**Kick-off: measuring manikin with voice harness**

Makers of body-worn voice equipment need a head and torso simulator: a manikin that talks through a loudspeaker mouth, hears through microphone ears, and wears a voice harness during tests. We'll build 120 a year as a premium instrument. We're a small acoustics workshop, and hardened moulds won't pay back at that number.

- **Size:** at most 770 mm high, 480 mm wide with anything that hangs from it, and 11 kg with harness. One person carries it.
- **Postures:** upright, and looking down 15 to 20 degrees. In both, the head turns at least 40 degrees each way. Set by hand, repeatable.
- **Handling:** it gets lifted by the head (180 N), the head is twisted against its end stops (10 N m), and the microphone holder is knocked downward (50 N).
- **Mouth:** 10 W at 6.3 V from the customer's amplifier; at least 100 dB at 25 mm before the lips; 100 Hz to 8 kHz. A careless amplifier setting mustn't burn it out.
- **Reference microphone:** quarter-inch (6.35 mm), held at that 25 mm point, and able to be moved out of the way.
- **Ears:** couplers to IEC 60318-4, outer ears to IEC 60318-7, half-inch microphones. Calibration must not need the skull opened.
- **Harness:** two 40 mm shoulder loudspeakers, a microphone module of 38 x 20 x 5 mm, and a 150 g battery terminal of 104 x 46 x 20 mm. A dropped terminal jerks its leads with about 30 N.
- **Connections:** 3/8-16 stand screw with anti-turn pin (ISO 1222); M4 accessory threads in the chest, three in a row at 100 mm pitch and one 132 mm below the middle one; seven-pin size 1B push-pull plugs for the ears; a double 4 mm plug at 19 mm pitch for the mouth.
- **Environment:** indoor laboratories, from dry winter air to damp summer air.

The head must come off for transport.

The designer's answer:

**What fills the head**

I start with the ears, because they take the most room. The canal entrances lie 131 mm apart. Behind each come coupler, half-inch microphone and preamplifier, and with short straight preamplifiers the two tails still end only 18 mm apart. So the ear axis is occupied right across the skull, and the mouth has to live around it.

The mouth needs 10 W at 6.3 V, which means 4 ohm (6.3² / 4 = 9.9 W). I take a 78 mm full-range driver. Straight behind the lips it doesn't fit: the mouth centre is 44 mm above the underside of the chin, less 6 mm of wall leaves 38 mm, and the frame needs 39. A 40 mm driver would fit, but it has about a quarter of the area, (40/78)², so it would need about four times the stroke for the same bass. I put the large one above the ears, facing forward and down at 45 degrees, and lead the sound through a duct that goes from 30 mm round to 36 x 12 and leaves by lips of 30 x 11. Such a duct resonates, so open-cell foam lies at both ends, 5 mm thick before the cone and 10 mm behind the grille. A 7.5 mm hole in each lets the bass by.

Behind the driver a closed, wadded chamber keeps its rear sound away from the ears. Funnel, driver and chamber form one unit, which goes in from behind and is held by two M4 screws. Funnel and chamber are printed in nylon: curved hollow pieces, 120 a year, no tool.

**Two postures that repeat**

A cross hinge in the neck could give any pitch. To hold the same 10 N m in pitch by friction on a 20 mm radius at a coefficient of 0.2 it would need 2,500 N of clamping, and its angle would have to be read each time. I use a wedge ring instead. The torso's seat leans forward by 8.5 degrees and the aluminium ring tapers by 8.5. With the thick side in front they cancel; half a turn later they add up to 17 degrees. A forward push on the middle of the head has no component about either turning axis, so geometry holds the pitch.

The same turned spigot serves under the head and on the torso. Each runs in a 64 mm bore with 0.12 mm of play and carries an O-ring against leaks and buzzing. A 4 mm spring pin in each runs in a slot of the ring. The lower slot covers 180 degrees, and its ends are the postures. The upper covers 270, which gives 45 degrees to each side in both. At 10 N m the pin sees 10 / 0.0415 = 241 N, or about 31 MPa in shear. Farther up, the pin through the nape sits at 53 mm radius: 189 N on 2.8 mm of PVC wall is 17 MPa, before the bond helps.

Two brass-tipped screws per joint lock the turning. I don't trust friction to carry the lift, so two dog-point screws per joint reach 1.9 mm under a lip of the spigot. Lifting puts 90 N on each, and about 17 MPa of shear in the 1.5 mm lip. The bond round the neck block carries 180 N on 106π x 12 = 4,000 mm², which is 0.05 MPa.

**Skins that aren't accurate, seats that must be**

Head, ring and torso stack up to 695 mm, within the height limit. The torso is 406 mm wide, which leaves room for the harness's hanging service lead. I form it as two ABS halves in hollow tools, with walls of about 6.8 mm. A one-piece shell would save the seam, but damping and shoulder block would have to be placed and bonded by feel, through a base opening 98 mm wide. Rubber mats and foam quieten the front and back walls.

The face is rotomoulded in rigid PVC, 6 mm thick, since a simple hollow tool suits this volume and PVC doesn't swell in damp air. Most rotomoulded PVC is soft, so the rigid grade needs a trial first. Neither process gives accurate inner faces, so every seat is routed or milled. The removable back of the skull is printed nylon. Nylon does grow in damp air, so its screw slots are 0.6 mm longer than wide, and a foam gasket squeezed from 2 to 1.35 mm seals it.

The ears can't depend on a moulded head. One milled aluminium carrier, 92 mm between its end faces, centres both couplers and sets the printed ear cups. The cups float in 0.6 mm beds of adhesive and the carrier is their jig. Each coupler sits in a 23.85 mm bore with an O-ring squeezed by 0.285 mm. A steel fork with one screw presses on its flange. Pull off the soft silicone ear, undo that screw, and the whole microphone set draws out with the skull shut.

**Standing, plugging in, being measured**

A 5 mm aluminium base plate carries a steel stand socket on the vertical axis midway between the ears. Its face is 1 mm above the soles of the soft feet, so the stand's screw pulls it down past them onto solid metal. For the table, a 3/8-16 screw in the same thread holds a foot plate of 4 mm aluminium, 360 x 340 mm, with four rubber feet of its own. The plate bears on the socket, and the torso's feet stand in seats 1 mm deep, which keep it from turning. For use on a stand it comes off.

Sockets sit on an aluminium panel in the back. Behind the panel a protection board is to carry a fuse and a relay, which should drop the driver at about 7 V held for two seconds (7² / 4 = 12 W). Its circuit has still to be worked out: the sensing, the delay, and a fuse and relay to suit. Two ear leads and one mouth lead pass a slit rubber bung in the neck and hang in a bight in the torso. Ring and head turn opposite ways between postures, so the leads end up untwisted.

Under the chin a nylon arm swings on an aluminium pivot. Four balls and a 30 N wave spring give a catch each quarter turn: 30 x 6.3 x tan 47 = 0.2 N m. At one catch its clip aims the microphone at the 25 mm point; at another it is parked aside.

**The harness**

The straps are a sandwich of lining, 5 mm foam and facing, bound with tape. The loudspeaker and microphone wires lie in slits of the foam, so they stay hidden. The terminal sits in a holster on a back yoke. Each strap lead has a crimped stop behind a riveted clip; the stop is rated for 80 N against the 30 N jerk.

**Assembly and service**

Damping, rails and shoulder block go into the torso halves before these are closed. Then come feet, base, foot plate, lower spigot and ring, and the harness over the shoulders. The head is built apart: mouth, ear carrier, couplers, upper spigot, skull cap, soft ears. It is set on the ring, and its leads are plugged in behind the panel. To take it off, unscrew the panel, unplug the leads and back out the four screws of the upper neck joint by four turns, 3.2 mm, which clears the lip.

**Check against the brief**

- Height: met, 706 mm upright on the foot plate. Width: met, about 431 mm with the service lead.
- Mass: 9.0 kg plus 0.4 kg of harness and 1.3 kg of foot plate, 10.7 kg; not shown, since the first two are estimates and only 0.3 kg is left to the limit of 11 kg. The first manikin must be weighed, and if it is over, the foot plate must get lighter.
- Postures and turning: met, 0 and 17 degrees, 45 each way.
- Lift of 180 N and twist of 10 N m: the neck joints hold both by calculation; the shoulder block's bond to the torso is to be tested.
- Holder knock of 50 N: to be tested. At the ends of the jaws, 33 mm out, the pivot sees 34 MPa, but its screw pulls on a short insert in the chin with about 380 N.
- Mouth: the driver's rating covers the 9.9 W, but whether it sheds that heat in its closed, wadded chamber has to be measured in a long run at 6.3 V. 100 dB and bandwidth are to be tested, and the response will need equalising. Burn-out protection is missed until the board's circuit is worked out and its trip tested on the driver. A trip at 12 W would also let a lasting 6.9 V overload a 10 W driver, so it must come down towards 6.3 V, or a driver with a higher rating go in.
- Reference microphone: aim and parking met. The clip has no depth stop, so the 25 mm must be set with a gauge.
- Ears: couplers to IEC 60318-4 and half-inch microphones are bought in, met. IEC 60318-7 is missed: the main sizes follow it, but the contours are my own. Both soft ears must be redrawn to the standard's contours, which means new casting moulds and a fresh check of the fit round the canal.
- Calibration with the skull shut, and head removal: met.
- Harness contents: met, with two 40 mm loudspeakers, the 38 x 20 x 5 mm module and the 104 x 46 x 20 mm terminal in place. 30 N jerk: the stops are rated for 80 N, but clips and plugs are to be tested. The service lead has no stop and needs none: it isn't sewn in, and its USB-C plug has no latch. By the USB-C specification such a plug lets go at 8 to 20 N, before the jerk reaches 30 N; the plug test must include a slanting pull.
- Stand and plugs: met, with a 3/8-16 thread and pin hole, size 1B sockets and 4 mm sockets at 19 mm pitch. Chest threads: placed as asked, at 100 and 132 mm, but the harness edge laps slightly over the middle one and has to be lifted there. That stays open until the notch of the V is cut lower.
- Damp air: provided for, to be tested. Cost: not costed.

One weakness remains on the table. The torso's own feet are only 134 mm apart front to back, so without the foot plate a push of about 9 N at the crown (9.4 x 9.81 x 67 / 695) starts to tip it. On the plate, whose feet are 320 mm apart, it takes about 24 N (10.7 x 9.81 x 160 / 706). That has still to be tested against the pushes of setting the head by hand. For handling during a test the manikin belongs on its stand.

The model that follows doesn't yet show the redrawn ears, the mouth's protection circuit or the lower notch of the V. All three hold up the release of the manikin.

design.py (build123d, millimetres) builds the pieces and their assembly, and ends with product, the parts list, where each made piece names the folder of its shop programs. Its other words: bodies: what moves as one, the first standing still; joins: how the copies of a body hold; joints: a tree, each at 0 in the pose drawn; holds_by: the pair that keeps a setting, or hand, or load; stops: copies that meet at the end of a range; followers: pushed along until they touch; springs: their two ends; cables: drawn only; order: each copy with the way it comes from, and how far; show: about six seconds of the product at work; yearly: how many are made in a year; spec: the ratings, loads, sizes and flows of such a product; turn: leaves its place by turning; drives: what moves each axis. Part 1 of 4:

FILE: design.py
"""Acoustic head and torso simulator with a loudspeaker mouth and two microphone ears, wearing a voice harness."""

import functools
import math

from build123d import *


# ---- Torso; heights are above the table, with the foot plate on, and the chest looks toward -y
TORSO_BOTTOM, TORSO_DEPTH, TORSO_WALL = 21, 184, 6.8
TORSO_SIDE = ((198, TORSO_BOTTOM), (203, 191), (196, 401))  # the bowed flank: half width, height
HIP_R, SHOULDER_R, EDGE_R, TORSO_DRAFT = 48, 54, 40, 3
SHOULDER_SLOPE = 16
CREASE_Z, CREASE_R, CHEST_SLOPE = 289, 48, 17  # the back has the same slope
NECK_D, NECK_FLARE, NECK_BLEND = 112, 11, 25
CHEST_INSERTS = ((-100, 250), (0, 250), (100, 250), (0, 118))  # M4, for accessories
HATCH_W, HATCH_D, HATCH_R = 280, 98, 5  # opening for the base plate
GLUE, FILL = 0.2, 1.5  # bond line on a moulded or machined face; gap-filling bond on the free inside of a shell
LAP_W, LAP_T, LAP_FROM, LAP_TO = 28, 3, 75, 101  # from that height up to that distance from the middle
REBATE_WALL = 5  # is left along the seam, where lap strips and shoulder block lie in a routed rebate
RAIL_W, RAIL_FROM, RAIL_TO, RAIL_TOP, RAIL_WALL, RAIL_LIP = 270, 31, 62, 41, 3, 6
MAT_W, MAT_H, MAT_Z, MAT_T, FOAM_T = 310, 206, 174, 8, 20  # damping
FOOT_X, FOOT_Y, FOOT_Z, POST_TOP_D, POST_H, POST_BLEND = 168, 67, 19, 19, 26, 8  # each rubber foot hangs from that point
POST_EDGE = 0.7  # the blend ends that far off the skin, and adhesive runs it out
PEG_HOLE_D, PEG_PLAY, PEG_TOP = 8, 0.3, 22  # each post's peg stands in a drilled hole of the shell

# ---- Base plate and stand socket
PLATE_Z, PLATE_T, PLATE_D, PLATE_PLAY = 25, 5, 90, 1
PLATE_SCREWS = [(x, y) for y in (-38, 38) for x in (-120, 0, 120)]
SOCKET_D, SOCKET_L, SOCKET_PILOT_D, SOCKET_PILOT_L, SOCKET_PCD = 56, 13, 26, 4, 42
STAND_THREAD, STAND_PITCH = 9.525, 25.4 / 16  # 3/8-16 UNC tripod thread, ISO 1222
STAND_PIN_D, STAND_PIN_AT, STAND_PIN_DEPTH = 5, 14, 7  # hole for the stand's anti-turn pin, ISO 1222
FOOT_PLATE_W, FOOT_PLATE_D, FOOT_PLATE_T, FOOT_PLATE_R = 360, 340, 4, 15  # for the table; it comes off for a stand
FOOT_PLATE_FEET = [(x, y) for x in (-170, 170) for y in (-160, 160)]
FOOT_PLATE_HOLE_D, FOOT_PLATE_SCREW_L, FOOT_SEAT_D = 10.5, 15.875, 16  # the torso's feet stand in the seats

# ---- Connector panel on the back; x runs to the right as seen from behind
PANEL_Z, PANEL_W, PANEL_H, PANEL_T, PANEL_R, PANEL_PLAY = 119, 168, 84, 2, 8, 0.3
WINDOW_W, WINDOW_H, WINDOW_R = 140, 56, 11
PANEL_SCREWS = [(x, y) for x in (-76, 76) for y in (-34, 34)]
EAR_SOCKETS = ((55, 12), (55, -12))  # right ear, left ear
MOUTH_SOCKET_X, MOUTH_SOCKET_PITCH = 28, 19  # for a double 4 mm plug
BOARD_X, BOARD_W, BOARD_D, BOARD_T, BOARD_R = -28, 72, 48, 1.6, 3
BOARD_HOLES = [(x, y) for x in (-31, 31) for y in (-19, 19)]
BOARD_IN, BOARD_OUT = (-29, 0), (29, 0)  # middles of the two keyed sockets
HEADER_FLOOR, HEADER_TOP, BOARD_PLUG_TOP = 2.4, 12.7, 18  # above the board's underside
STANDOFF_D, STANDOFF_L = 4.2, 10  # self-clinching, M3
EAR_LEAD_D, MOUTH_LEAD_D, SERVICE_LEAD_D, STRAP_LEAD_D, THIN_LEAD_D, WIRE_D = 2.5, 4.3, 3, 3.2, 1.5, 1.1
SERVICE_PLUG_AT, BIGHT_Z = (150, 160), 81

# ---- Neck. A wedge ring on a seat that leans by the same angle: half a turn pitches the head by twice the wedge
SEAT_Z, WEDGE, RING_D, RING_H = 446, 8.5, 110, 28
SEAT_GAP, RING_GAP = 1, 0.4  # between the ring and the routed torso, and the milled head
BORE_D, BORE_L, RING_WEB_D, LEAD_IN = 64, 11.2, 56, 0.5
SPIGOT_PLAY, SPIGOT_L, SPIGOT_BORE, BORE_CHAMFER = 0.12, 11, 44, 1
FLANGE_D, FLANGE_T, FLANGE_PCD, PILOT_D, PILOT_L, PILOT_SEAT_D = 94, 10, 83, 56, 4, 56.3
SEAL_BORE, SEAL_CORD, SEAL_AT, SEAL_GROOVE_W, SEAL_GROOVE_D = 61.5, 1.5, 2.1, 2.1, 61.6
CLAMP_AT, CLAMP_GROOVE_W, CLAMP_GROOVE_D, CLAMP_ANGLES, CLAMP_SINK = 6.8, 5.4, 59, (45, 135), 11
DOG_ANGLES, DOG_SINK_D, DOG_SINK, DOG_PLAY = (0, 180), 7, 9, 0.2  # two retaining screws seat on their heads, and their dogs run 1.9 deep under the lip of that groove
PIN_D, PIN_L, PIN_OUT, SLOT_W, SLOT_DEPTH = 4, 16, 2.5, 4.2, 3  # the index pin runs in a slot of the ring
PIN_SEAT_D, PIN_SEAT_DEPTH = 4.2, 5  # its other end clocks the spigot on its block
HEAD_TURN, TICK_STEP, TICK_D, TICK_L, TICK_DEPTH = 45, 15, 1, 3, 0.4  # to each side in both postures, read at the nape
BLOCK_T, BLOCK_W, TONGUE_FROM, TONGUE_T = 14, 170, 66, 6
BUNG_D, BUNG_T, BUNG_AT, BUNG_SLIT, BUNG_GRIP = 45.5, 8, -6, 0.5, 0.3  # shuts the head's spigot and grips the leads
BUNG_LEADS = ((-8, -6, EAR_LEAD_D), (-8, 6, EAR_LEAD_D), (9, 0, MOUTH_LEAD_D))  # right ear, left ear, mouth

# ---- Head; heights are above the ear axis, whose middle is the head's origin
EAR_Z, HEAD_FULL, HEAD_WALL, CAP_WALL = 576, 2.25, 6, 3
HEAD_ROWS = (  # height, half width, front, back
    (-88, 7, -76, -63), (-85, 20, -85, -46), (-79, 33, -92, -24), (-70, 45, -97, 6), (-58, 55, -99, 39),
    (-42, 62, -100, 65), (-23, 67, -101, 82), (-3, 71, -101, 91), (17, 74, -101, 95), (36, 75.5, -100, 96))
CROWN, DOME_FULL, DOME_RISE = 130, (2.8, 2.4), (20, 38, 54, 68, 80, 88, 92.5, 93.9)  # fullness from the front and from the side; sections above the last row
NECK_BORE, NECK_BLOCK_T = 106, 12  # the bore leaves a shoulder of 3 on the free inside
NOSE_ROOT, NOSE_TIP, NOSE_BASE, NOSE_W = (-99, 29), (-122, -11), (-100, -23), 38  # y, height
NOSE_FOOT_Y, NOSE_BLEND = -93, 1.5  # where its flanks end, under the skin; the blend into brow, cheeks and lip
NOSE_HOLLOW = ((-91.5, 17, -25.5, 29), (-97, 10.5, -18, 16.5), (-109, 2, -11.5, -6))  # y, half width, bottom, top
EYE_D, PUPIL_D, EYE_BACK_T, EYE_AT, EYE_TURN, EYE_LEAN = 24, 14, 2, (33, -93, 38), 26.5, 2
MOUTH_Z, MOUTH_W, MOUTH_H, MOUTH_R = -44, 42, 16, 3
LIP_W, LIP_H, LIP_Y, LIP_SAG, THROAT_W, THROAT_H = 30, 11, -99, 3.5, 36, 12
GRILLE_Y, GRILLE_T, GRILLE_W, MOUTH_BACK = -88, 0.5, 40, -80
MOUTH_SEAT_Y, MOUTH_LEDGE, MOUTH_SEAT_R, MOUTH_SEAT_L = -92, 3, 6.5, 6  # back-faced behind the window; it sets the plane of the lips
JIG_HOLE_X, JIG_HOLE_Z, JIG_HOLE_D, JIG_HOLE_FLOOR = 12.5, -62.5, 2.5, -93.5  # blind, so that the skull stays shut
SPLIT_Y, SPLIT_TILT = 47, 16  # where the skull cap parts
FACE_STOCK = 1  # is moulded on under the neck and on the cap's seat, and faced off
SEAM_GROOVE, SEAM_OPENING, SEAM_TAB, SEAM_TAB_L, SEAM_CUT = (1.2, 4.2), 9, 7, 18, 7.5  # measured in from the skin
CAP_SCREWS = ((0, 124), (-59, 30), (0, -38), (59, 30))  # in the parting plane
CAP_BOSS_D, CAP_SEAT, CAP_SINK_D, CAP_RIM = 11, 4, 6.5, 5.5
CAP_PEG_D, CAP_PEG_SEAT_D, CAP_PEG_SEAT = 7, 7.4, 1  # each boss stands in a seat of the face shell
CAP_FLOAT = 0.6  # seats and screw holes are that much longer toward the cap's middle and away from it, so that it swells freely and stays centred
SKULL_GASKET_T, SKULL_GROOVE = 2, 1.35  # foam, free and squeezed

# ---- Mouth unit
MOUTH_WATTS, MOUTH_OHMS, MOUTH_VOLTS = 10, 4, 6.3
GASKET_T, GASKET_ROOM, DRIVER_GASKET, DRIVER_PAD_D = 3, 2, (79, 72), 7.4  # foam, free and squeezed; pads round the screws set the squeeze
DRIVER_AT, DRIVER_SLOPE = (0, -42, 52), 45
DUCT_WALL, DRIVER_FLANGE_D, DRIVER_LUG_D, FUNNEL_FLANGE_T, CHAMBER_FLANGE_T = 3, 86, 11, 5, 8
FUNNEL_D, DUCT_D, ELBOW_R, SPOUT_W, SPOUT_H = 71, 30, 14, 52, 26
# A damper at each end of the duct, in felted open-cell foam of 45 kPa s/m2: the one before the cone stills the cross modes, and the one at the lips ends the duct near its own impedance
DAMPER_AT, DRIVER_DAMPER_T, SPOUT_DAMPER_T, DAMPER_GRIP = 6, 5, 10, 0.4
DAMPER_BORE = 7.5  # lets the bass by, under about 200 Hz
LUG_X, LUG_Y, LUG_Z, LUG_T = 33, -60, -16, 8
CHAMBER_ROWS = ((-12, 66, 22, 52, 42), (20, 64, 0, 55, 43), (46, 59, 0, 49, 36), (68, 52, 0, 32, 22))  # y, height, tilt, half width, half height
GROMMET_AT, GROMMET_BOSS_D, GROMMET_ROOM_D = (0, 40, 21), 15, 11
WADDING_D, WADDING_TIP_D, WADDING_L = 58, 36, 44

# ---- Ears; x is the distance from the middle of the head
CANAL_D, CANAL_L, ENTRANCE_X = 7.5, 10, 65.5  # canal extension to IEC 60318-7
CANAL_OD, CANAL_SEAT_D, CANAL_THREAD, CANAL_PITCH, CANAL_THREAD_L = 10, 9.7, 12, 0.75, 3.5
COUPLER_D, COUPLER_L, COUPLER_FLANGE_D, COUPLER_FLANGE_T, CAVITY_L = 23.77, 24, 28, 2, 12.3  # IEC 60318-4 coupler
COUPLER_SEAL_BORE, COUPLER_GROOVE_D, COUPLER_GROOVE_W, COUPLER_GROOVE_X = 23.5, 26.2, 2.1, 43  # O-ring, captive in the bore that centres the coupler
KEEPER_W, KEEPER_FROM, KEEPER_TO, KEEPER_T, KEEPER_GAP, KEEPER_GAP_TO = 26, 2, 28, 0.6, 18, 19  # a spring fork under the soft ear, which holds the coupler by its flange
KEEPER_SCREW, KEEPER_BEND, KEEPER_PLAY, KEEPER_HOLE_DEPTH = (0, 24), 0.4, 0.4, 7  # the flange stands proud of the fork's seat and bends its prongs, with about 20 N
MIC_D, MIC_L, MIC_THREAD, MIC_PITCH, MIC_THREAD_L = 12.7, 12, 11.7, 25.4 / 60, 3  # half-inch microphone, IEC 61094-4
PREAMP_L, PREAMP_TAIL = 22, 4
CARRIER_L, CARRIER_FRONT, CARRIER_BACK, CARRIER_H, CARRIER_BORE, CARRIER_BORE_L = 92, -15, 25, 30, 23.85, 20
REGISTER_D, REGISTER_L, REGISTER_PLAY, REGISTER_DEPTH = 28, 2, 0.5, 2.5  # a spigot at each end of the carrier centres a cup, and a channel clocks it
CARRIER_POCKET_R, CARRIER_POCKET, CARRIER_SCREWS, CARRIER_SCREW_SEAT = 6.5, (70, 25, 36), ((19, -8), (19, 8)), 52
EAR_FACE_X, EAR_TILT = 70.5, 8
CUP_SEAT_X, CUP_TILT, CUP_TURN = 66.5, 10, 3.5  # the underside of the cup's flange lies parallel to the skin
CUP_RIM, CUP_LEDGE, CUP_DEPTH = 3.3, 2.5, 12
CUP_BED = 0.6  # polyurethane adhesive under each flange, whose edge is its pilot; the two beds take up the 0.9 by which rebates and cups may stray
CUP_BOSS, CUP_BOSS_AT, CUP_BOSS_R, CUP_CHANNEL_W = (44, 49), (4, 6.5), 10, 30.6
CUP_BORE, CUP_FLANGE_SEAT_D, CUP_SINK_D = 25, 29.4, 6.2  # clear of the coupler
EAR_BLOCK, EAR_BLOCK_AT, EAR_BLOCK_R, EAR_BLOCK_T = (43, 58), (6, 1), 15, 9
EAR_GRIP, EAR_BEAD, EAR_BEAD_Z = 0.15, 0.7, -6  # squeeze of the block, and the bead that snaps into the cup's groove
# The outer ear has the main sizes of IEC 60318-7: 65 long, 37 broad, standing out 20 at 160 degrees, with a bowl of 24 x 23 x 13. Points are back and up from the canal
PINNA = ((13, 33), (22, 31), (27.5, 24), (29.5, 12), (27.5, -2), (21, -16), (10, -27), (0, -31), (-6.5, -24), (-8, -8), (-7.5, 8), (-4, 22), (3.5, 30))
PINNA_RISE, PINNA_ANGLE, PINNA_T, PINNA_MIDDLE = 5, 20, 5, (10, 2)
PINNA_ROOT = ((0.84, 0.76), (-8, 0))  # the outline, shrunk toward that point
CONCHA = ((-4.5, 0), (-3.5, 7), (0.5, 12), (7, 13.5), (14, 10), (18, 1), (15.5, -6.5), (9, -10), (2.5, -10.5), (-2, -12), (-4.5, -7))  # cymba, cavum and the notch above the lobe
CONCHA_ROWS = ((0, 0.66), (1.5, 0.79), (5, 0.92), (10, 0.98), (16, 1.01), (24, 1.04))  # height above the canal's mouth, share of that outline
CRUS = ((-3, 10.5, -9), (17, 3.4, 11), -24)  # middle, half sizes, turn: the root of the helix parts cymba and cavum
EAR_GROOVES = (  # path, radius, depth: scapha and triangular fossa
    (((2, 21.5), (8, 26.2), (15, 27), (20.8, 23.8), (23.6, 16), (23.8, 6), (21.5, -4), (16.5, -12.5)), 2.3, 1.8),
    (((1, 18), (8, 20.5), (16, 20)), 3, 1.8))
HELIX = ((-4.5, 6, 0.5, 1.2), (-4.2, 13, 2, 2.1), (-2, 22, 2.4, 2.2), (4, 28.5, 2.4, 2.2), (13, 30.8, 2.4, 2.2), (21, 28.6, 2.3, 2.2),
         (25.7, 22, 2.2, 2.2), (27.4, 11.5, 2.1, 2.1), (25.3, -1.5, 2, 2), (19.5, -14, 1.4, 1.7), (11, -22.5, 0.6, 1))  # back, up, height above the flap's middle, radius
ANTIHELIX = ((1, 15.5, 0.6, 1.2), (8, 15.7, 1.8, 1.8), (15.4, 12, 2, 2.2), (20, 3, 2, 2.3), (18, -6.8, 1.8, 2.2), (10, -12.5, 0.8, 1.4))
TRAGUS = ((-5.7, -6, 0.6, 0.9), (-5, -3.5, 1.3, 2.1), (-4.5, -1, 1.5, 2.6), (-5, 1.5, 1.3, 2.1), (-5.6, 4, 0.6, 0.9))  # it overhangs the bowl, as does the next
ANTITRAGUS = ((1.5, -13.2, 0.6, 0.9), (4, -11.7, 1.3, 2), (6.5, -10.9, 1.4, 2.5), (9, -10.7, 1.3, 2), (12, -11, 0.6, 0.9))

# ---- Reference microphone holder under the chin
HOLDER_Y, HOLDER_TOP, HOLDER_T, HOLDER_HUB_D, HOLDER_REACH, HOLDER_TIP_D = -74, -90.5, 11, 19, 28, 12
HOLDER_CLIP_D, HOLDER_CLIP_Z, REFERENCE_POINT = 5.8, -7.5, 25  # grips a 6.35 microphone, IEC 61094-4, and aims it at the point that far before the lips
JAW_L, JAW_ROOT, JAW_SLIT, JAW_MOUTH, JAW_FLARE = 15.5, 5.2, 1, 5.2, 25  # two spring jaws; the microphone snaps in sideways at about 13 N
PIVOT_D, PIVOT_L, PIVOT_PLAY, PIVOT_COLLAR_D, PIVOT_COLLAR_L, EDGE_BREAK = 8, 8.6, 0.2, 16, 4.2, 0.3
PIVOT_NECK_W, PIVOT_DISC_T, PIVOT_SEAT_L, PIVOT_SEAT_R = 10, 1.5, 19, 3  # the flats of its neck stand in a milled seat of the chin
PIVOT_WASHER_D, HOLDER_GAP = 11, 0.15
DETENT_R, DETENT_BALL_D, DETENT_HOLE_D, DETENT_COUNT = 6.3, 3, 2.2, 4  # a catch at each quarter turn, 0.2 N m
HOLDER_SWING = 35.5  # backward, until the arm meets the neck

# ---- Harness; patterns lie flat, across and up from the point of the V
HARNESS_Z, PAD_T, FACE_T, LINING_T, BINDING_T, BINDING_W = 193, 5, 1, 0.5, 0.5, 6  # the binding is a tape that is folded round the edge
PAD_LIFT = BINDING_T + LINING_T  # above the skin
FACE_LIFT = PAD_LIFT + PAD_T
STRAP_T = FACE_LIFT + FACE_T
DRAPE_R = (16, 38)  # over the shoulder's front edge, where the stiff pod ends, and over its rear edge
STRAP_OUTER = ((53, 26), (111, 107), (147, 170), (157, 210), (165, 270), (178, 352), (180, 412))
STRAP_INNER = ((114, 440), (107, 364), (97, 285), (72, 215), (45, 153), (7, 56))
V_POINT, V_PEAK, WING_TIP, WING_R = 28, 60, (165, 107), 9
STRAP_START = ((5, 50), (49, 21))
GUSSET = ((118, 114), (156, 114), (142, 158))
PATCH_W, PATCH_H, PATCH_AT, PATCH_T = 60, 21, 25, 1.5
HEM_ANGLE, POCKET_FROM, POCKET_TO, POD_FROM = -31, 60, 143, 150  # distances square to the hems
POD, POD_CORNER_R = ((50, 146), (107, 113), (141, 173), (151, 214), (85, 233)), 8
POD_H, POD_EDGE_R, POD_RING_D, POD_RING_W, POD_RING_H, SPEAKER_AT = 9, 5, 52, 8, 2, (106, 190)
POD_DRAFT, POD_SEAM, POD_FOLD_R, CUSHION_INSET, HOUSING_D = 12, 4, 1.2, 7.5, 46
BUCKLE_AT, BUCKLE_LEAN = (147, 116), 5  # the empty mouth of a buckle; no chest strap is fitted
LOOP_T, LOOP_TAIL = 0.8, 9  # the webbing that it hangs in
ARRAY_AT, ARRAY_SIZE, ARRAY_ANGLE = (48, 68), (20, 38), -30
CHANNEL, CHANNEL_W, CHANNEL_HOLE_D = ((103, 180), (131, 277), (143, 359), (148, 432)), 4, 14  # cable slit in the pad
YOKE_Z, YOKE_W, YOKE_H, YOKE_T = 333, 250, 72, 2
CLIP_AT, CLIP_TURN = (80.5, -20), 20  # each strap's lead is clipped to the underside of the yoke, in line with its slit
TERMINAL, TERMINAL_Y, STRAP_PLUG_X, USB_X = (104, 46, 20), 4, 38, -20
POUCH_H, POUCH_TAB_W, POUCH_R, POUCH_SEAM = 40, 50, 2, 10
STRAP_PLUG, STRAP_PLUG_NOSE = (8, 18), (5, 8)  # diameter, length
USB_PLUG, USB_NOSE = (12, 6.5, 20), (8.3, 2.5, 6.5)  # USB type C

# ---- Standard fasteners: thread -> head diameter, head height, key
CAP_HEADS = {3: (5.5, 3, 2.5), 4: (7, 4, 3)}
BUTTON_HEADS = {3: (5.7, 1.65, 2), 4: (7.6, 2.2, 2.5), 5: (9.5, 2.75, 3), STAND_THREAD: (16.7, 5, 5.56)}
INSERT_D, INSERT_KNURL = {3: 4, 4: 5.6, 5: 6.4}, {4: 6.3, 5: 7.1}  # heat-set inserts: the hole, and the knurl that melts into its wall
WASHER_T = 0.8
CLEARANCE = {3: 3.4, 4: 4.5, 5: 5.5}

# ---- Mouth loudspeaker, 78 mm, 4 ohm, 10 W
DRIVER_W = 78  # frame's width, both ways
DRIVER_DEEP = 34  # depth behind the flange
DRIVER_CUT = 73  # cut-out
DRIVER_PITCH = 63  # between the screw holes, both ways
DRIVER_HOLE = 4  # screw hole
DRIVER_TRAY = 20  # basket depth
DRIVER_MAG = 50  # magnet diameter
DRIVER_MAG_T = 8  # magnet thickness
DRIVER_MAG_ID = 22  # magnet's hole
DRIVER_SHEET, DRIVER_RING = 0.8, 2  # the flange, and the top of the card ring on it
DRIVER_PLATE = 3  # thickness of each steel plate at the magnet

# ---- Harness loudspeaker
SPEAKER_D = 40  # outside diameter
SPEAKER_H = 5.5  # depth over all
SPEAKER_RIM = 2.6  # width of the gasket on the rim
SPEAKER_RIM_H = 0.7  # gasket thickness
SPEAKER_TRAY = 3  # basket depth, rim to floor
SPEAKER_FLOOR = 32.6  # diameter of the basket's floor
SPEAKER_CUP = 17  # magnet cup diameter
SPEAKER_VENT = 3.5  # vents in the floor

# ---- Socket of a side-release buckle
BUCKLE_STRAP = 15  # width of the strap
BUCKLE_W = 19  # width
BUCKLE_H = 7  # thickness
BUCKLE_SOCKET = 35  # length of the socket
BUCKLE_SLOT = 2.8  # length of a strap slot
BUCKLE_BAR = 2.3  # width of a strap bar
BUCKLE_WALL = 1.2  # wall over the prongs
BUCKLE_RING = 4  # length of the socket's closed mouth

# ---- Rubber foot
RUBBER_FOOT_D = 15  # diameter at the product
RUBBER_FOOT_D2 = 12.5  # diameter at the floor
RUBBER_FOOT_H = 8  # height
RUBBER_FOOT_HOLE = 3.3  # hole for the screw
RUBBER_FOOT_SINK = 6.8  # recess for the screw's head
RUBBER_FOOT_SEAT = 2.2  # from the product to the face under the screw's head
RUBBER_FOOT_WASHER = 8.4  # washer's outside diameter

# ---- 4 mm panel socket
BANANA_BORE, BANANA_TUBE = 4, 5.6  # the metal contact
BANANA_HEAD, BANANA_HEAD_H = 11, 2.5
BANANA_RING, BANANA_RING_DEPTH = 6.4, 0.5  # gap round the contact
BANANA_NECK, BANANA_L, BANANA_HOLE = 8, 14, 8.2  # thread, length behind the panel's face, panel hole
BANANA_NUT, BANANA_NUT_H = 10, 2.5
BANANA_TAB = (4.8, 0.8, 8)  # width, thickness, length

# ---- Clamp screw with a brass tip
CLAMP_D = 5  # thread, major diameter
CLAMP_L = 12  # length with the tip
CLAMP_PITCH = 0.8  # thread pitch, coarse
CLAMP_KEY = 2.5  # hexagon socket, across flats
CLAMP_SOCKET = 3  # socket depth
CLAMP_TIP = 2.4  # tip diameter
CLAMP_OUT = 1.2  # how far the tip stands out
CLAMP_IN = 1.1  # how deep the tip sits in the screw

# ---- Retaining screw with a full dog point, DIN 922
DOG_THREAD, DOG_PITCH, DOG_SCREW_L = 5, 0.8, 16  # the length includes the dog
DOG_D, DOG_L = 3.5, 2.5
DOG_HEAD_D, DOG_HEAD_H, DOG_SLOT = 6.5, 2.7, (0.8, 1.3)  # width and depth of the slot

# ---- Nylon P-clip, with its rivet and washer, and the stop that is crimped on the lead
CLIP_D, CLIP_W, CLIP_T, CLIP_BEND, CLIP_GAP = 3, 10, 1.2, 1, 0.2  # bore; width and thickness of the band; bend of the upper leg; between the legs
CLIP_HOLE, CLIP_HOLE_X, CLIP_END = 4.4, 9.5, 14.5  # measured from the lead's axis
RIVET_D, RIVET_HOLE_D, RIVET_HEAD_D, RIVET_HEAD_H, RIVET_WASHER = 4, 4.2, 7, 2.4, (9, 4.3)
STOP_D, STOP_L = 5, 5

# ---- Grommet
GROMMET_HOLE = 6  # hole in the panel
GROMMET_T = 1.5  # panel thickness
GROMMET_BORE = 4  # bore, for the cable
GROMMET_OD = 9  # flange diameter
GROMMET_F = 1.5  # flange thickness, each side

# ---- Push-pull plug and panel feed-through, size 1B
PLUG_D, PLUG_L = 12, 36  # the grip
PLUG_NOSE_D, PLUG_NOSE_L = 9, 11
PANEL_THREAD, PANEL_FLATS, PANEL_FLANGE_D, PANEL_FLANGE_T, PANEL_DEEP = 12, 10.5, 14, 1.5, 32
PANEL_NUT_AF, PANEL_NUT_T = 14, 2.5

# ---- Crest-to-crest wave spring of the holder: 30 N at its working height, 4.4 high when free
WAVE_OD, WAVE_ID, WAVE_HIGH = 10.8, 8.4, 2.2


UP, DOWN = (Align.CENTER, Align.CENTER, Align.MIN), (Align.CENTER, Align.CENTER, Align.MAX)
SIDES = (-1, 1)


def sin(degrees):
    return math.sin(math.radians(degrees))


def cos(degrees):
    return math.cos(math.radians(degrees))


def tan(degrees):
    return math.tan(math.radians(degrees))


def across_y(y):
    """The plane at that y, with x to the right and height upward; its normal looks to the front."""
    return Plane.XZ.offset(-y)


# ---- Datums
SKIN_Y = TORSO_DEPTH / 2
APEX_Z = TORSO_SIDE[2][1] + TORSO_SIDE[2][0] * tan(SHOULDER_SLOPE)
RING_TOP = SEAT_Z + RING_H
NECK_END = RING_TOP - EAR_Z
SEAT = Pos(0, 0, SEAT_Z) * Rot(WEDGE, 0, 0)
NECK_BLOCK_Z = NECK_END + FLANGE_T
HEAD = Pos(0, 0, EAR_Z)
SPLIT = Plane((0, SPLIT_Y, 0), x_dir=(-1, 0, 0), z_dir=(0, cos(SPLIT_TILT), sin(SPLIT_TILT)))
DRIVER = Plane(DRIVER_AT, x_dir=(1, 0, 0), z_dir=(0, -cos(DRIVER_SLOPE), -sin(DRIVER_SLOPE)))
EAR = Plane((EAR_FACE_X, 0, 0), x_dir=(0, 1, 0), z_dir=(cos(EAR_TILT), 0, -sin(EAR_TILT)))
CUP = Plane((CUP_SEAT_X, 0, 0), x_dir=(-sin(CUP_TURN), cos(CUP_TURN), 0), z_dir=(cos(CUP_TILT) * cos(CUP_TURN), cos(CUP_TILT) * sin(CUP_TURN), -sin(CUP_TILT)))
REBATE = CUP.offset(-CUP_BED)
PINNA_PLANE = Plane((0, 0, PINNA_RISE), x_dir=(cos(PINNA_ANGLE), 0, sin(PINNA_ANGLE)), z_dir=(-sin(PINNA_ANGLE), 0, cos(PINNA_ANGLE)))
CHEST = Plane((0, -SKIN_Y, HARNESS_Z), x_dir=(1, 0, 0), z_dir=(0, -1, 0)).location
BACK = Plane((0, SKIN_Y - (YOKE_Z - CREASE_Z) * tan(CHEST_SLOPE), YOKE_Z), x_dir=(-1, 0, 0), z_dir=(0, cos(CHEST_SLOPE), sin(CHEST_SLOPE))).location
FLANGE_SCREWS = [(FLANGE_PCD / 2 * cos(a), FLANGE_PCD / 2 * sin(a)) for a in (45, 135, 225, 315)]
SOCKET_SCREWS = [(SOCKET_PCD / 2 * cos(a), SOCKET_PCD / 2 * sin(a)) for a in (45, 135, 225, 315)]
DRIVER_SCREWS = [(x * DRIVER_PITCH / 2, y * DRIVER_PITCH / 2) for x in SIDES for y in SIDES]
FEET = [(x * FOOT_X, y * FOOT_Y) for x in SIDES for y in SIDES]
FUNNEL_FACE = DRIVER_RING + GASKET_ROOM
FUNNEL_FLOOR = DAMPER_AT + DRIVER_DAMPER_T
SPOUT_Y = MOUTH_BACK + GASKET_ROOM
REFERENCE_X = ENTRANCE_X - CANAL_L
COUPLER_X = REFERENCE_X + CANAL_THREAD_L
COUPLER_SEAT_X = COUPLER_X - COUPLER_FLANGE_T
KEEPER_SEAT_X = COUPLER_X - KEEPER_BEND
MIC_X = REFERENCE_X - CAVITY_L
PIVOT_TOP = HOLDER_TOP + HOLDER_GAP + PIVOT_COLLAR_L
DETENTS = [(DETENT_R * cos(a), DETENT_R * sin(a)) for a in range(0, 360, 360 // DETENT_COUNT)]
BALL_Z = HOLDER_GAP - math.sqrt(DETENT_BALL_D ** 2 - DETENT_HOLE_D ** 2) / 2  # seated in the rim of its hole
HOLDER_AIM = math.degrees(math.atan2(HOLDER_Y - HOLDER_REACH - LIP_Y + REFERENCE_POINT, MOUTH_Z - HOLDER_TOP - HOLDER_CLIP_Z))
PLATE_TOP = PLATE_Z + PLATE_T
FOOT_PLATE_TOP = PLATE_Z - SOCKET_L  # it bears on the stand socket
FOOT_PLATE_BOTTOM = FOOT_PLATE_TOP - FOOT_PLATE_T
PANEL = Plane((0, SKIN_Y, PANEL_Z), x_dir=(-1, 0, 0), z_dir=(0, 1, 0))
MOUTH_SOCKETS = [(MOUTH_SOCKET_X, side * MOUTH_SOCKET_PITCH / 2) for side in SIDES]  # black, red
STANDOFFS = [(BOARD_X + x, y) for x, y in BOARD_HOLES]
CLIP_AXIS, CLIP_LEGS = CLIP_T + CLIP_D / 2, 2 * CLIP_T + CLIP_GAP
RIVET_GRIP = CLIP_LEGS + YOKE_T + WASHER_T
YOKE_CLIPS = [Plane((side * CLIP_AT[0], CLIP_AT[1], 0), x_dir=(side * cos(CLIP_TURN), -sin(CLIP_TURN), 0), z_dir=(0, 0, -1)).location for side in (1, -1)]  # right strap, left strap


def eye_place(side):
    x, y, z = EYE_AT
    return Pos(side * x, y, z) * Rot(0, 0, side * EYE_TURN) * Rot(90 - EYE_LEAN, 0, 0)


def ear_axis(side, x):
    """A frame on the ear axis at that distance from the middle; its z points out of the head."""
    return Plane((side * x, 0, 0), x_dir=(0, 1, 0), z_dir=(side, 0, 0))


# ======== Torso
@functools.cache
def torso_outline(inset):
    """The torso seen from the front, at its seam."""
    hip, waist, shoulder = TORSO_SIDE
    with BuildSketch() as outline:
        with BuildLine():
            Line((0, TORSO_BOTTOM), hip)
            ThreePointArc(hip, waist, shoulder)
            Line(shoulder, (0, APEX_Z))
            mirror(about=Plane.YZ)
        make_face()
        corners = outline.vertices().filter_by(lambda v: abs(v.X) > 1).group_by(Axis.Y)
        fillet(corners[0], HIP_R)
        fillet(outline.vertices().filter_by(lambda v: abs(v.Y - shoulder[1]) < 1), SHOULDER_R)
        fillet(outline.vertices().sort_by(Axis.Y)[-1], SHOULDER_R)
        if inset:
            offset(amount=-inset)
    return Plane.XZ * outline.sketch


@functools.cache
def torso_half(side, inset=0):
    """The front (-1) or rear (1) half as a solid, that far inside the skin; the neck runs on past its seat."""
    lean, top = 200 * tan(CHEST_SLOPE), CREASE_Z + 200
    with BuildPart() as half:
        extrude(torso_outline(inset), amount=SKIN_Y + 8, taper=TORSO_DRAFT, dir=(0, side, 0))
        with BuildSketch(Plane.YZ) as flank:
            Polygon((-SKIN_Y, -20), (SKIN_Y, -20), (SKIN_Y, CREASE_Z), (SKIN_Y - lean, top), (lean - SKIN_Y, top), (-SKIN_Y, CREASE_Z), align=None)
            fillet(flank.vertices().group_by(Axis.Y)[1], CREASE_R)
            if inset:
                offset(amount=-inset)
        extrude(amount=230, both=True, mode=Mode.INTERSECT)
        rim = half.edges().filter_by(lambda e: min(abs(v.Y) for v in e.vertices()) > 20)
        fillet(rim.filter_by(lambda e: abs(e.center().X) > 1 or abs(e.center().Z - CREASE_Z) > 20), EDGE_R - inset)
        with BuildPart(mode=Mode.PRIVATE) as neck:
            radius, below, above = NECK_D / 2 - inset / cos(NECK_FLARE), SEAT_Z - CREASE_Z, 45
            with Locations((0, NECK_D / 2 * tan(NECK_FLARE) * tan(WEDGE), CREASE_Z)):  # set back, so that it is centred on the leaning seat
                Cone(radius + below * tan(NECK_FLARE), radius - above * tan(NECK_FLARE), below + above, align=UP)
            split(bisect_by=Plane.XZ, keep=Keep.TOP if side < 0 else Keep.BOTTOM)
        add(neck.part)
        fillet(half.edges(Select.NEW).filter_by(lambda e: abs(e.center().Y) > 1), NECK_BLEND + inset)
    return half.part


def torso_shell(side):
    """The skin lies on the tool; the inside is free, and every seat on it is routed."""
    with BuildPart() as shell:
        add(torso_half(side))
        add(torso_half(side, TORSO_WALL), mode=Mode.SUBTRACT)
        split(bisect_by=Plane(SEAT).offset(-SEAT_GAP), keep=Keep.BOTTOM)
        extrude(torso_outline(REBATE_WALL), amount=LAP_W / 2 + GLUE, both=True, mode=Mode.SUBTRACT)
        with BuildSketch():
            RectangleRounded(HATCH_W, HATCH_D, HATCH_R)
        extrude(amount=RAIL_TOP, mode=Mode.SUBTRACT)
        with Locations(*[(x, y) for x, y in FEET if y * side > 0]):
            Cylinder(PEG_HOLE_D / 2, FOOT_Z + PEG_TOP + 5, align=UP, mode=Mode.SUBTRACT)
        if side < 0:
            with Locations(across_y(-SKIN_Y)), Locations(*CHEST_INSERTS):
                Hole(INSERT_D[4] / 2, TORSO_WALL + 1)
        else:
            with BuildSketch(PANEL):
                RectangleRounded(WINDOW_W, WINDOW_H, WINDOW_R)
                with Locations(*PANEL_SCREWS):
                    Circle(INSERT_D[4] / 2)
            extrude(amount=-TORSO_WALL - 1, mode=Mode.SUBTRACT)
    return shell.part


def make_front_shell():
    return torso_shell(-1)


def make_rear_shell():
    return torso_shell(1)


LAP_ORIGIN = (TORSO_SIDE[1][0], 0, TORSO_SIDE[1][1])
LAP_INSET = REBATE_WALL + GLUE


def across_shoulder(x):
    """The plane square to the shoulder's slope, that far from the middle; its normal points outward."""
    return Plane((x, 0, APEX_Z - x * tan(SHOULDER_SLOPE)), z_dir=(cos(SHOULDER_SLOPE), 0, -sin(SHOULDER_SLOPE)))


def seam_band(thickness):
    """Fills the width of the rebate all round the seam."""
    with BuildPart() as ring:
        extrude(torso_outline(LAP_INSET), amount=LAP_W / 2, both=True)
        extrude(torso_outline(LAP_INSET + thickness), amount=LAP_W, both=True, mode=Mode.SUBTRACT)
    return ring.part


def make_lap_strip():
    """Lies in the rebate behind the seam and carries the bond between the two shells."""
    with BuildPart() as band:
        add(seam_band(LAP_T))
        split(bisect_by=across_shoulder(LAP_TO))
        split(bisect_by=Plane.XY.offset(LAP_FROM))
    with BuildPart() as strip:
        with Locations(-Vector(LAP_ORIGIN)):
            add(band.part)
    return strip.part


def make_base_rail():
    """Hooks round the routed edge of the hatch, where it is bonded; its overhang takes three screws of the base plate."""
    middle, screws, edge = (RAIL_FROM + RAIL_TO) / 2, [p for p in PLATE_SCREWS if p[1] > 0], HATCH_D / 2 - GLUE
    web, floor = edge - RAIL_WALL, TORSO_BOTTOM - PLATE_TOP
    lip = floor + edge * tan(TORSO_DRAFT) - GLUE / 2
    with BuildPart() as rail:
        with Locations((0, middle, 0)):
            Box(RAIL_W, RAIL_TO - RAIL_FROM, RAIL_TOP - PLATE_TOP, align=UP)
        with Locations((0, 0, -PLATE_TOP)):
            add(torso_half(1, TORSO_WALL + FILL), mode=Mode.INTERSECT)
        with BuildSketch(Plane.YZ):
            Polygon((web, floor), (edge + RAIL_LIP, floor), (edge + RAIL_LIP, lip - LEAD_IN), (edge + RAIL_LIP - 1, lip), (edge, lip), (edge, RAIL_WALL), (web, RAIL_WALL),
                    (RAIL_FROM, RAIL_WALL), (RAIL_FROM, 0), (web, 0), align=None)
        extrude(amount=RAIL_W / 2, both=True)
        with BuildSketch(Plane.XY.offset(RAIL_WALL + 3)):  # pockets between the bosses
            with Locations((0, middle)), GridLocations(screws[-1][0], 0, 2, 1):
                RectangleRounded(screws[-1][0] - 16, RAIL_TO - RAIL_FROM - 2 * RAIL_WALL, 4)
        extrude(amount=RAIL_TOP, mode=Mode.SUBTRACT)
        with Locations(*screws):
            Cylinder(INSERT_D[5] / 2, RAIL_TOP, align=UP, mode=Mode.SUBTRACT)
    return rail.part


def make_shoulder_block():
    """Its two tongues lie in the rebate and locate it; it is bonded under the shoulders of both shells, and the neck seat is bolted to it."""
    from_torso = (SEAT * Pos(0, 0, -FLANGE_T)).inverse()
    with BuildPart() as tongues:
        add(seam_band(TONGUE_T))
        split(bisect_by=Plane.XY.offset(CREASE_Z))
        split(bisect_by=across_shoulder(TONGUE_FROM))
        split(bisect_by=across_shoulder(LAP_TO - 1), keep=Keep.BOTTOM)
        mirror(about=Plane.YZ)
    with BuildPart() as block:
        for side in SIDES:
            add(torso_half(side, TORSO_WALL + FILL).moved(from_torso))
        Box(BLOCK_W, TORSO_DEPTH, BLOCK_T, align=DOWN, mode=Mode.INTERSECT)
        add(tongues.part.moved(from_torso))
        Cylinder(SPIGOT_BORE / 2, BLOCK_T, align=DOWN, mode=Mode.SUBTRACT)
        Cylinder(PILOT_SEAT_D / 2, PILOT_L + 0.5, align=DOWN, mode=Mode.SUBTRACT)
        bores = block.edges().filter_by(GeomType.CIRCLE).filter_by(lambda e: e.radius < PILOT_D / 2 + 1 and e.is_closed).group_by(Axis.Z)
        chamfer(bores[0] + bores[-1], 0.8)
        with Locations(*FLANGE_SCREWS):
            Cylinder(INSERT_D[4] / 2, 11, align=DOWN, mode=Mode.SUBTRACT)
        with Locations(PIN_AT):
            Cylinder(PIN_SEAT_D / 2, PIN_SEAT_DEPTH, align=DOWN, mode=Mode.SUBTRACT)
    return block.part


def make_foot_post_a():
    """Flares out into a corner of the torso; its peg locates it, and peg and saddle are bonded to the shell."""
    from_torso = Pos(-FOOT_X, -FOOT_Y, -FOOT_Z)
    with BuildPart() as post:
        add(torso_half(1).moved(from_torso))
        Cone(RUBBER_FOOT_D / 2, POST_TOP_D / 2, POST_H, align=UP)
        fillet(post.edges(Select.NEW), POST_BLEND)
        Cylinder(POST_TOP_D, POST_H, align=UP, mode=Mode.INTERSECT)
        add(torso_half(1, -POST_EDGE).moved(from_torso), mode=Mode.SUBTRACT)
        saddle = post.faces().filter_by(lambda face: face.normal_at().Z > 0).sort_by(SortBy.AREA)[-1]
        add(Solid.extrude(saddle, saddle.normal_at() * 2 * POST_EDGE))
        add(torso_half(1, -GLUE).moved(from_torso), mode=Mode.SUBTRACT)
        Cylinder((PEG_HOLE_D - PEG_PLAY) / 2, PEG_TOP, align=UP)
        chamfer(post.edges().sort_by(Axis.Z)[-1], LEAD_IN)
        Cylinder(INSERT_D[3] / 2, 5.5, align=UP, mode=Mode.SUBTRACT)
    return post.part


def make_foot_post_b():
    with BuildPart() as post:
        add(mirror(make_foot_post_a(), about=Plane.YZ, mode=Mode.PRIVATE))
    return post.part


def lining(thickness, rear, *holes):
    """A sheet of damping; the rear ones are notched round the connector panel."""
    with BuildPart() as sheet:
        with BuildSketch():
            RectangleRounded(MAT_W, MAT_H, 10)
            if rear:
                with Locations((0, -MAT_H / 2)):
                    RectangleRounded(PANEL_W, 2 * (PANEL_Z + PANEL_H / 2 - MAT_Z) + MAT_H, 10, mode=Mode.SUBTRACT)
            for x, z in holes:
                with Locations((x, z - MAT_Z)):
                    Circle(6, mode=Mode.SUBTRACT)  # room for the tips of accessory screws
        extrude(amount=thickness)
    return sheet.part


def make_damping_mat():
    return lining(MAT_T, False, *CHEST_INSERTS)


def make_damping_foam():
    return lining(FOAM_T, False)


def make_rear_damping_mat():
    return lining(MAT_T, True)


def make_rear_damping_foam():
    return lining(FOAM_T, True)


def make_base_plate():
    with BuildPart() as plate:
        with BuildSketch():
            RectangleRounded(HATCH_W - 2 * PLATE_PLAY, PLATE_D, HATCH_R - PLATE_PLAY)
            Circle(SOCKET_PILOT_D / 2, mode=Mode.SUBTRACT)
            with Locations(*PLATE_SCREWS):
                Circle(CLEARANCE[5] / 2, mode=Mode.SUBTRACT)
            with Locations(*SOCKET_SCREWS):
                Circle(CLEARANCE[4] / 2, mode=Mode.SUBTRACT)
        extrude(amount=PLATE_T)
    return plate.part


def make_stand_socket():
    """The seat for a tripod or turntable, on the axis through the middle of the ears. The stand's screw draws it down past the soft feet."""
    with BuildPart() as socket:
        Cylinder(SOCKET_D / 2, SOCKET_L, align=DOWN)
        Cylinder((SOCKET_PILOT_D - PANEL_PLAY) / 2, SOCKET_PILOT_L, align=UP)
        ends = socket.edges().group_by(Axis.Z)
        chamfer(ends[0] + ends[-1], LEAD_IN)
        Hole(STAND_THREAD / 2)
        with Locations(*SOCKET_SCREWS):
            Hole(4 / 2)
        with Locations((0, -STAND_PIN_AT, -SOCKET_L)):
            Cylinder(STAND_PIN_D / 2, STAND_PIN_DEPTH, align=UP, mode=Mode.SUBTRACT)
    return socket.part


def make_foot_plate():
    """Widens the stance on a table. One screw draws it against the stand socket, and the torso's feet stand in its seats."""
    with BuildPart() as plate:
        with BuildSketch():
            RectangleRounded(FOOT_PLATE_W, FOOT_PLATE_D, FOOT_PLATE_R)
            Circle(FOOT_PLATE_HOLE_D / 2, mode=Mode.SUBTRACT)
            with Locations(*FOOT_PLATE_FEET):
                Circle(3 / 2, mode=Mode.SUBTRACT)
        extrude(amount=-FOOT_PLATE_T)
        with Locations(*FEET):
            Cylinder(FOOT_SEAT_D / 2, FOOT_PLATE_TOP - FOOT_Z + RUBBER_FOOT_H, align=DOWN, mode=Mode.SUBTRACT)
    return plate.part


def panel_hole(play=0):
    """The double-D outline of a size 1B socket."""
    with BuildSketch(mode=Mode.PRIVATE) as hole:
        Circle((PANEL_THREAD + play) / 2)
        Rectangle(PANEL_FLATS + play, 2 * PANEL_THREAD, mode=Mode.INTERSECT)
    return hole.sketch


def make_connector_panel():
    """Carries the sockets of both ears and of the mouth, and behind them the protection board."""
    with BuildPart() as panel:
        with BuildSketch():
            RectangleRounded(PANEL_W, PANEL_H, PANEL_R)
            with Locations(*EAR_SOCKETS):
                add(panel_hole(PANEL_PLAY), mode=Mode.SUBTRACT)
            for spots, d in ((MOUTH_SOCKETS, BANANA_HOLE), (STANDOFFS, STANDOFF_D), (PANEL_SCREWS, CLEARANCE[4])):
                with Locations(*spots):
                    Circle(d / 2, mode=Mode.SUBTRACT)
        extrude(amount=PANEL_T)
    return panel.part


def header_pocket():
    """The keyed opening of a two-pole board socket."""
    with BuildSketch(mode=Mode.PRIVATE) as pocket:
        with Locations((-1.4, 0)):
            Rectangle(5.4, 6.46)
        with Locations((2, 0)):
            Rectangle(2, 4.06)
    return pocket.sketch


def make_protection_board():
    with BuildPart() as board:
        with BuildSketch():
            RectangleRounded(BOARD_W, BOARD_D, BOARD_R)
            with Locations(*BOARD_HOLES):
                Circle(3.2 / 2, mode=Mode.SUBTRACT)
        extrude(amount=BOARD_T)
        with BuildSketch():  # its two sockets
            with Locations(BOARD_IN, BOARD_OUT):
                add(header_pocket())
            offset(amount=0.7, kind=Kind.INTERSECTION)
        extrude(amount=HEADER_TOP)
        with BuildSketch(Plane.XY.offset(HEADER_FLOOR)):
            with Locations(BOARD_IN, BOARD_OUT):
                add(header_pocket())
        extrude(amount=HEADER_TOP, mode=Mode.SUBTRACT)
    return board.part


# ======== Neck
def spigot_profile():
    """Radius and height, from the pilot's end up the outside to the spigot's end; the thrust face is at 0."""
    r, flange, pilot, c = (BORE_D - SPIGOT_PLAY) / 2, FLANGE_D / 2, PILOT_D / 2, LEAD_IN
    return [(pilot - c, -FLANGE_T - PILOT_L), (pilot, c - FLANGE_T - PILOT_L), (pilot, -FLANGE_T), (flange - c, -FLANGE_T), (flange, c - FLANGE_T),
            (flange, -c), (flange - c, 0), (r, 0), (r, SPIGOT_L - c), (r - c, SPIGOT_L)]


SPIGOT_GROOVES = ((SEAL_AT, SEAL_GROOVE_W, SEAL_GROOVE_D), (CLAMP_AT, CLAMP_GROOVE_W, CLAMP_GROOVE_D))
PIN_AT = (FLANGE_PCD / 2, 0)
FLANGE_SINK_D, FLANGE_SINK = 8, 5


def make_neck_spigot():
    """One stands on the torso as the neck seat, the other hangs under the head."""
    bore, bottom, c = SPIGOT_BORE / 2, -FLANGE_T - PILOT_L, BORE_CHAMFER
    with BuildPart() as spigot:
        with BuildSketch(Plane.XZ):
            Polygon(*spigot_profile(), (bore + c, SPIGOT_L), (bore, SPIGOT_L - c), (bore, bottom + c), (bore + c, bottom), align=None)
            for at, width, root in SPIGOT_GROOVES:
                with Locations((root / 2, at)):
                    Rectangle(4, width, align=(Align.MIN, Align.CENTER), mode=Mode.SUBTRACT)
        revolve(axis=Axis.Z)
        with Locations(*FLANGE_SCREWS):
            CounterBoreHole(CLEARANCE[4] / 2, FLANGE_SINK_D / 2, FLANGE_SINK)
        with Locations(PIN_AT):
            Hole(PIN_D / 2)
    return spigot.part


def make_neck_bung():
    """The leads are pushed in through its slits, which close when it is pressed into the spigot."""
    with BuildPart() as bung:
        with BuildSketch():
            Circle(BUNG_D / 2)
            for x, y, d in BUNG_LEADS:
                with Locations((x, y)):
                    Circle((d - BUNG_GRIP) / 2, mode=Mode.SUBTRACT)
                    Rectangle(BUNG_D, BUNG_SLIT, rotation=math.degrees(math.atan2(y, x)), align=(Align.MIN, Align.CENTER), mode=Mode.SUBTRACT)
        extrude(amount=BUNG_T)
    return bung.part


def ticks(diameter, angles):
    """Where the engraving cutter stands beside a round face, at those angles from the back."""
    radius = (diameter + TICK_D) / 2 - TICK_DEPTH
    return [(radius * sin(a), radius * cos(a)) for a in angles]


RING_MARKS, NECK_TICKS = ticks(RING_D, (0, 180)), ticks(NECK_D, range(-HEAD_TURN, HEAD_TURN + 1, TICK_STEP))
RING_FACES = (Plane(Rot(WEDGE, 0, 0)), Plane(Pos(0, 0, RING_H) * Rot(180, 0, 0)))  # lower and upper; each normal points into the ring
RING_CLAMPS = [face.location * Rot(0, 0, way * a) * Pos(0, 0, CLAMP_AT) * Rot(0, 90, 0) for face, way in zip(RING_FACES, (1, -1)) for a in CLAMP_ANGLES]
DOG_AT = CLAMP_AT + CLAMP_GROOVE_W / 2 - DOG_PLAY - DOG_D / 2
RING_DOGS = [face.location * Rot(0, 0, a) * Pos(0, 0, DOG_AT) * Rot(0, 90, 0) for face in RING_FACES for a in DOG_ANGLES]
SLOT_ARCS = ((0, -180), (-HEAD_TURN, 180 + HEAD_TURN))  # from and to, from the pin; each runs round the ring's thick front

def make_neck_ring():
    """A wedge with a bore, an index slot, two clamp screws and two retaining screws at each face, and a mark for each posture."""
    with BuildPart() as ring:
        with Locations((0, 0, RING_H)):
            Cylinder(RING_D / 2, 2 * RING_H, align=DOWN)
        chamfer(ring.edges().sort_by(Axis.Z)[-1], LEAD_IN)
        split(bisect_by=RING_FACES[0])
        Hole(RING_WEB_D / 2)
        for face, (start, end) in zip(RING_FACES, SLOT_ARCS):
            with Locations(face):
                Cylinder(BORE_D / 2, BORE_L, align=UP, mode=Mode.SUBTRACT)
                Cone(BORE_D / 2 + LEAD_IN, BORE_D / 2, LEAD_IN, align=UP, mode=Mode.SUBTRACT)
            with BuildSketch(face):
                SlotArc(Edge.make_three_point_arc(*[(FLANGE_PCD / 2 * cos(a), FLANGE_PCD / 2 * sin(a)) for a in (start, (start + end) / 2, end)]), SLOT_W)
            extrude(amount=SLOT_DEPTH, mode=Mode.SUBTRACT)
        with Locations(*[place * Pos(0, 0, RING_D / 2) for place in RING_CLAMPS]):
            CounterBoreHole(5 / 2, CLEARANCE[5] / 2, CLAMP_SINK, RING_D / 2 - RING_WEB_D / 2)
        with Locations(*[place * Pos(0, 0, RING_D / 2) for place in RING_DOGS]):
            CounterBoreHole(DOG_THREAD / 2, DOG_SINK_D / 2, DOG_SINK, RING_D / 2 - RING_WEB_D / 2)
        with Locations((0, 0, RING_H)), Locations(*RING_MARKS):
            Cylinder(TICK_D / 2, TICK_L, align=DOWN, mode=Mode.SUBTRACT)
    return ring.part


# ======== Head
def loop(points):
    """A smooth closed curve through the points."""
    return Wire([Edge.make_spline(points, periodic=True, parameters=[k / len(points) for k in range(len(points) + 1)])])


def head_section(z, half, front, back):
    """Points round a level section, which is a little fuller than an ellipse."""
    def bulge(v):
        return math.copysign(abs(v) ** (2 / HEAD_FULL), v) if abs(v) > 1e-9 else 0
    return [Vector(half * bulge(sin(a)), (front + back) / 2 + (back - front) / 2 * bulge(cos(a)), z) for a in range(0, 360, 18)]


@functools.cache
def head_body(inset=0):
    """Skull and jaw as one solid, that far inside the skin."""
    brow, half, front, back = HEAD_ROWS[-1]
    middle, long = (front + back) / 2, (back - front) / 2
    shares = [[math.sqrt(1 - (rise / (CROWN - brow)) ** n) for n in DOME_FULL] for rise in DOME_RISE]
    dome = [(brow + rise, half * a, middle - long * b, middle + long * b) for rise, (a, b) in zip(DOME_RISE, shares)]
    chin, *sections, crown = [head_section(*row) for row in (*HEAD_ROWS, *dome)]
    if inset:
        skin, rise = head_skin(), Vector(0, 0, inset)
        chin, crown = [p + rise for p in chin], [p - rise for p in crown]
        sections = [[p - skin.normal_at(p) * inset for p in section] for section in sections]
    return Solid.make_loft([loop(section) for section in (chin, *sections, crown)])


def head_skin():
    return head_body().faces().sort_by(SortBy.AREA)[-1]


def nose():
    """A wedge with a rounded ridge, whose flanks run out into the cheeks."""
    (root_y, root_z), (tip_y, tip_z), (base_y, base_z) = NOSE_ROOT, NOSE_TIP, NOSE_BASE
    with BuildPart() as wedge:
        for z, half in ((root_z + 3, 7), (base_z - 5, NOSE_W / 2 + 4)):
            ridge = tip_y + (root_y - tip_y) * (z - tip_z) / (root_z - tip_z)
            flank = [(-half, NOSE_FOOT_Y), (-0.7 * half, 0.7 * NOSE_FOOT_Y + 0.3 * ridge), (-0.4 * half, 0.37 * NOSE_FOOT_Y + 0.63 * ridge), (-0.12 * half, 0.06 * NOSE_FOOT_Y + 0.94 * ridge)]
            with BuildSketch(Plane.XY.offset(z)):
                with BuildLine():
                    Spline(*flank, (0, ridge), *[(-x, y) for x, y in reversed(flank)])
                    Line((half, NOSE_FOOT_Y), flank[0])
                make_face()
        loft(ruled=True)
        split(bisect_by=Plane((0, tip_y, tip_z), z_dir=(0, tip_z - base_z, base_y - tip_y)))
    return wedge.part


@functools.cache
def seam(inset, tab=0):
    """The outline of the skull in the cap's parting plane, that far inside the skin; at each screw it swings in by tab."""
    outline = SPLIT.to_local_coords((head_body() & Face.make_rect(400, 400, SPLIT)).face()).outer_wire()
    count, points = 120 if tab else 32, []
    for k in range(count):
        point, normal = outline @ (k / count), (outline % (k / count)).cross(Vector(0, 0, 1))
        normal *= math.copysign(1, normal.dot(point - outline.center(CenterOf.MASS)))
        near = min((point - normal * SEAM_OPENING - Vector(screw)).length for screw in CAP_SCREWS)
        points.append(point - normal * (inset + tab * cos(90 * min(near / SEAM_TAB_L, 1)) ** 2))
    return Face(loop([(p.X, p.Y) for p in points]))


def ear_block_outline(grow=0):
    with BuildSketch(mode=Mode.PRIVATE) as outline:
        with Locations(EAR_BLOCK_AT):
            RectangleRounded(EAR_BLOCK[0] + 2 * grow, EAR_BLOCK[1] + 2 * grow, EAR_BLOCK_R + grow)
    return outline.sketch


def face_body(stock=0):
    """Face, jaw and neck as they leave the mould, with that much stock under the neck and on the cap's seat."""
    with BuildPart() as body:
        add(head_body())
        add(nose())
        fillet(body.edges(Select.NEW), NOSE_BLEND)
        with Locations((0, 0, NECK_END + RING_GAP - stock)):
            Cylinder(NECK_D / 2, 90, align=UP)
        split(bisect_by=SPLIT.offset(stock), keep=Keep.BOTTOM)
    return body.part


def jaw_relief():
    """Inside, the even wall rounds off behind the crease between jaw and neck."""
    skin, sections = head_skin(), []
    for angle in range(10, 360, 20):
        radial = Vector(sin(angle), cos(angle), 0)
        crease, normal = min(skin.find_intersection_points(Axis(radial * NECK_D / 2, (0, 0, 1))), key=lambda hit: hit[0].Z)
        middle, along = crease - (radial + normal).normalized() * (HEAD_WALL - 0.3), (radial - normal).normalized() * HEAD_WALL
        sections.append((radial * 30 + Vector(0, 0, NECK_END), middle - along, middle + along, radial * 30))
    return Solid.make_loft([loop(section) for section in zip(*sections)], ruled=True)


def face_room():
    with BuildPart(mode=Mode.PRIVATE) as hollow:
        for y, half, bottom, top in NOSE_HOLLOW:
            with BuildSketch(across_y(y)) as section:
                Polygon((-half, bottom), (half, bottom), (0, top), align=None)
                fillet(section.vertices(), 1)
        loft(ruled=True)
    with BuildPart() as room:
        add(head_body(HEAD_WALL))
        add(jaw_relief())
        with Locations((0, 0, NECK_END - 2)):
            Cylinder(NECK_D / 2 - HEAD_WALL, 90, align=UP)
        add(hollow.part)
        split(bisect_by=SPLIT.offset(FACE_STOCK - HEAD_WALL), keep=Keep.BOTTOM)
    return room.part


def mouth_outline(y, width, height, radius):
    with BuildSketch(mode=Mode.PRIVATE) as outline:
        with Locations((0, MOUTH_Z)):
            RectangleRounded(width, height, radius)
    return across_y(y) * outline.sketch


def mouth_seat(play=0):
    return mouth_outline(MOUTH_SEAT_Y, MOUTH_W + 2 * (MOUTH_LEDGE - play), MOUTH_H + 2 * (MOUTH_LEDGE - play), MOUTH_SEAT_R - play)


def cap_slots(width):
    """A slot at each screw of the skull cap."""
    with BuildSketch(mode=Mode.PRIVATE) as slots:
        for x, y in CAP_SCREWS:
            with Locations((x, y)):
                SlotOverall(width + CAP_FLOAT, width, rotation=0 if x else 90)
    return slots.sketch


NECK_PIN = across_y(NECK_D / 2).location * Pos(0, NECK_BLOCK_Z + NECK_BLOCK_T / 2) * Rot(180, 0, 0)  # at the nape; its z points out
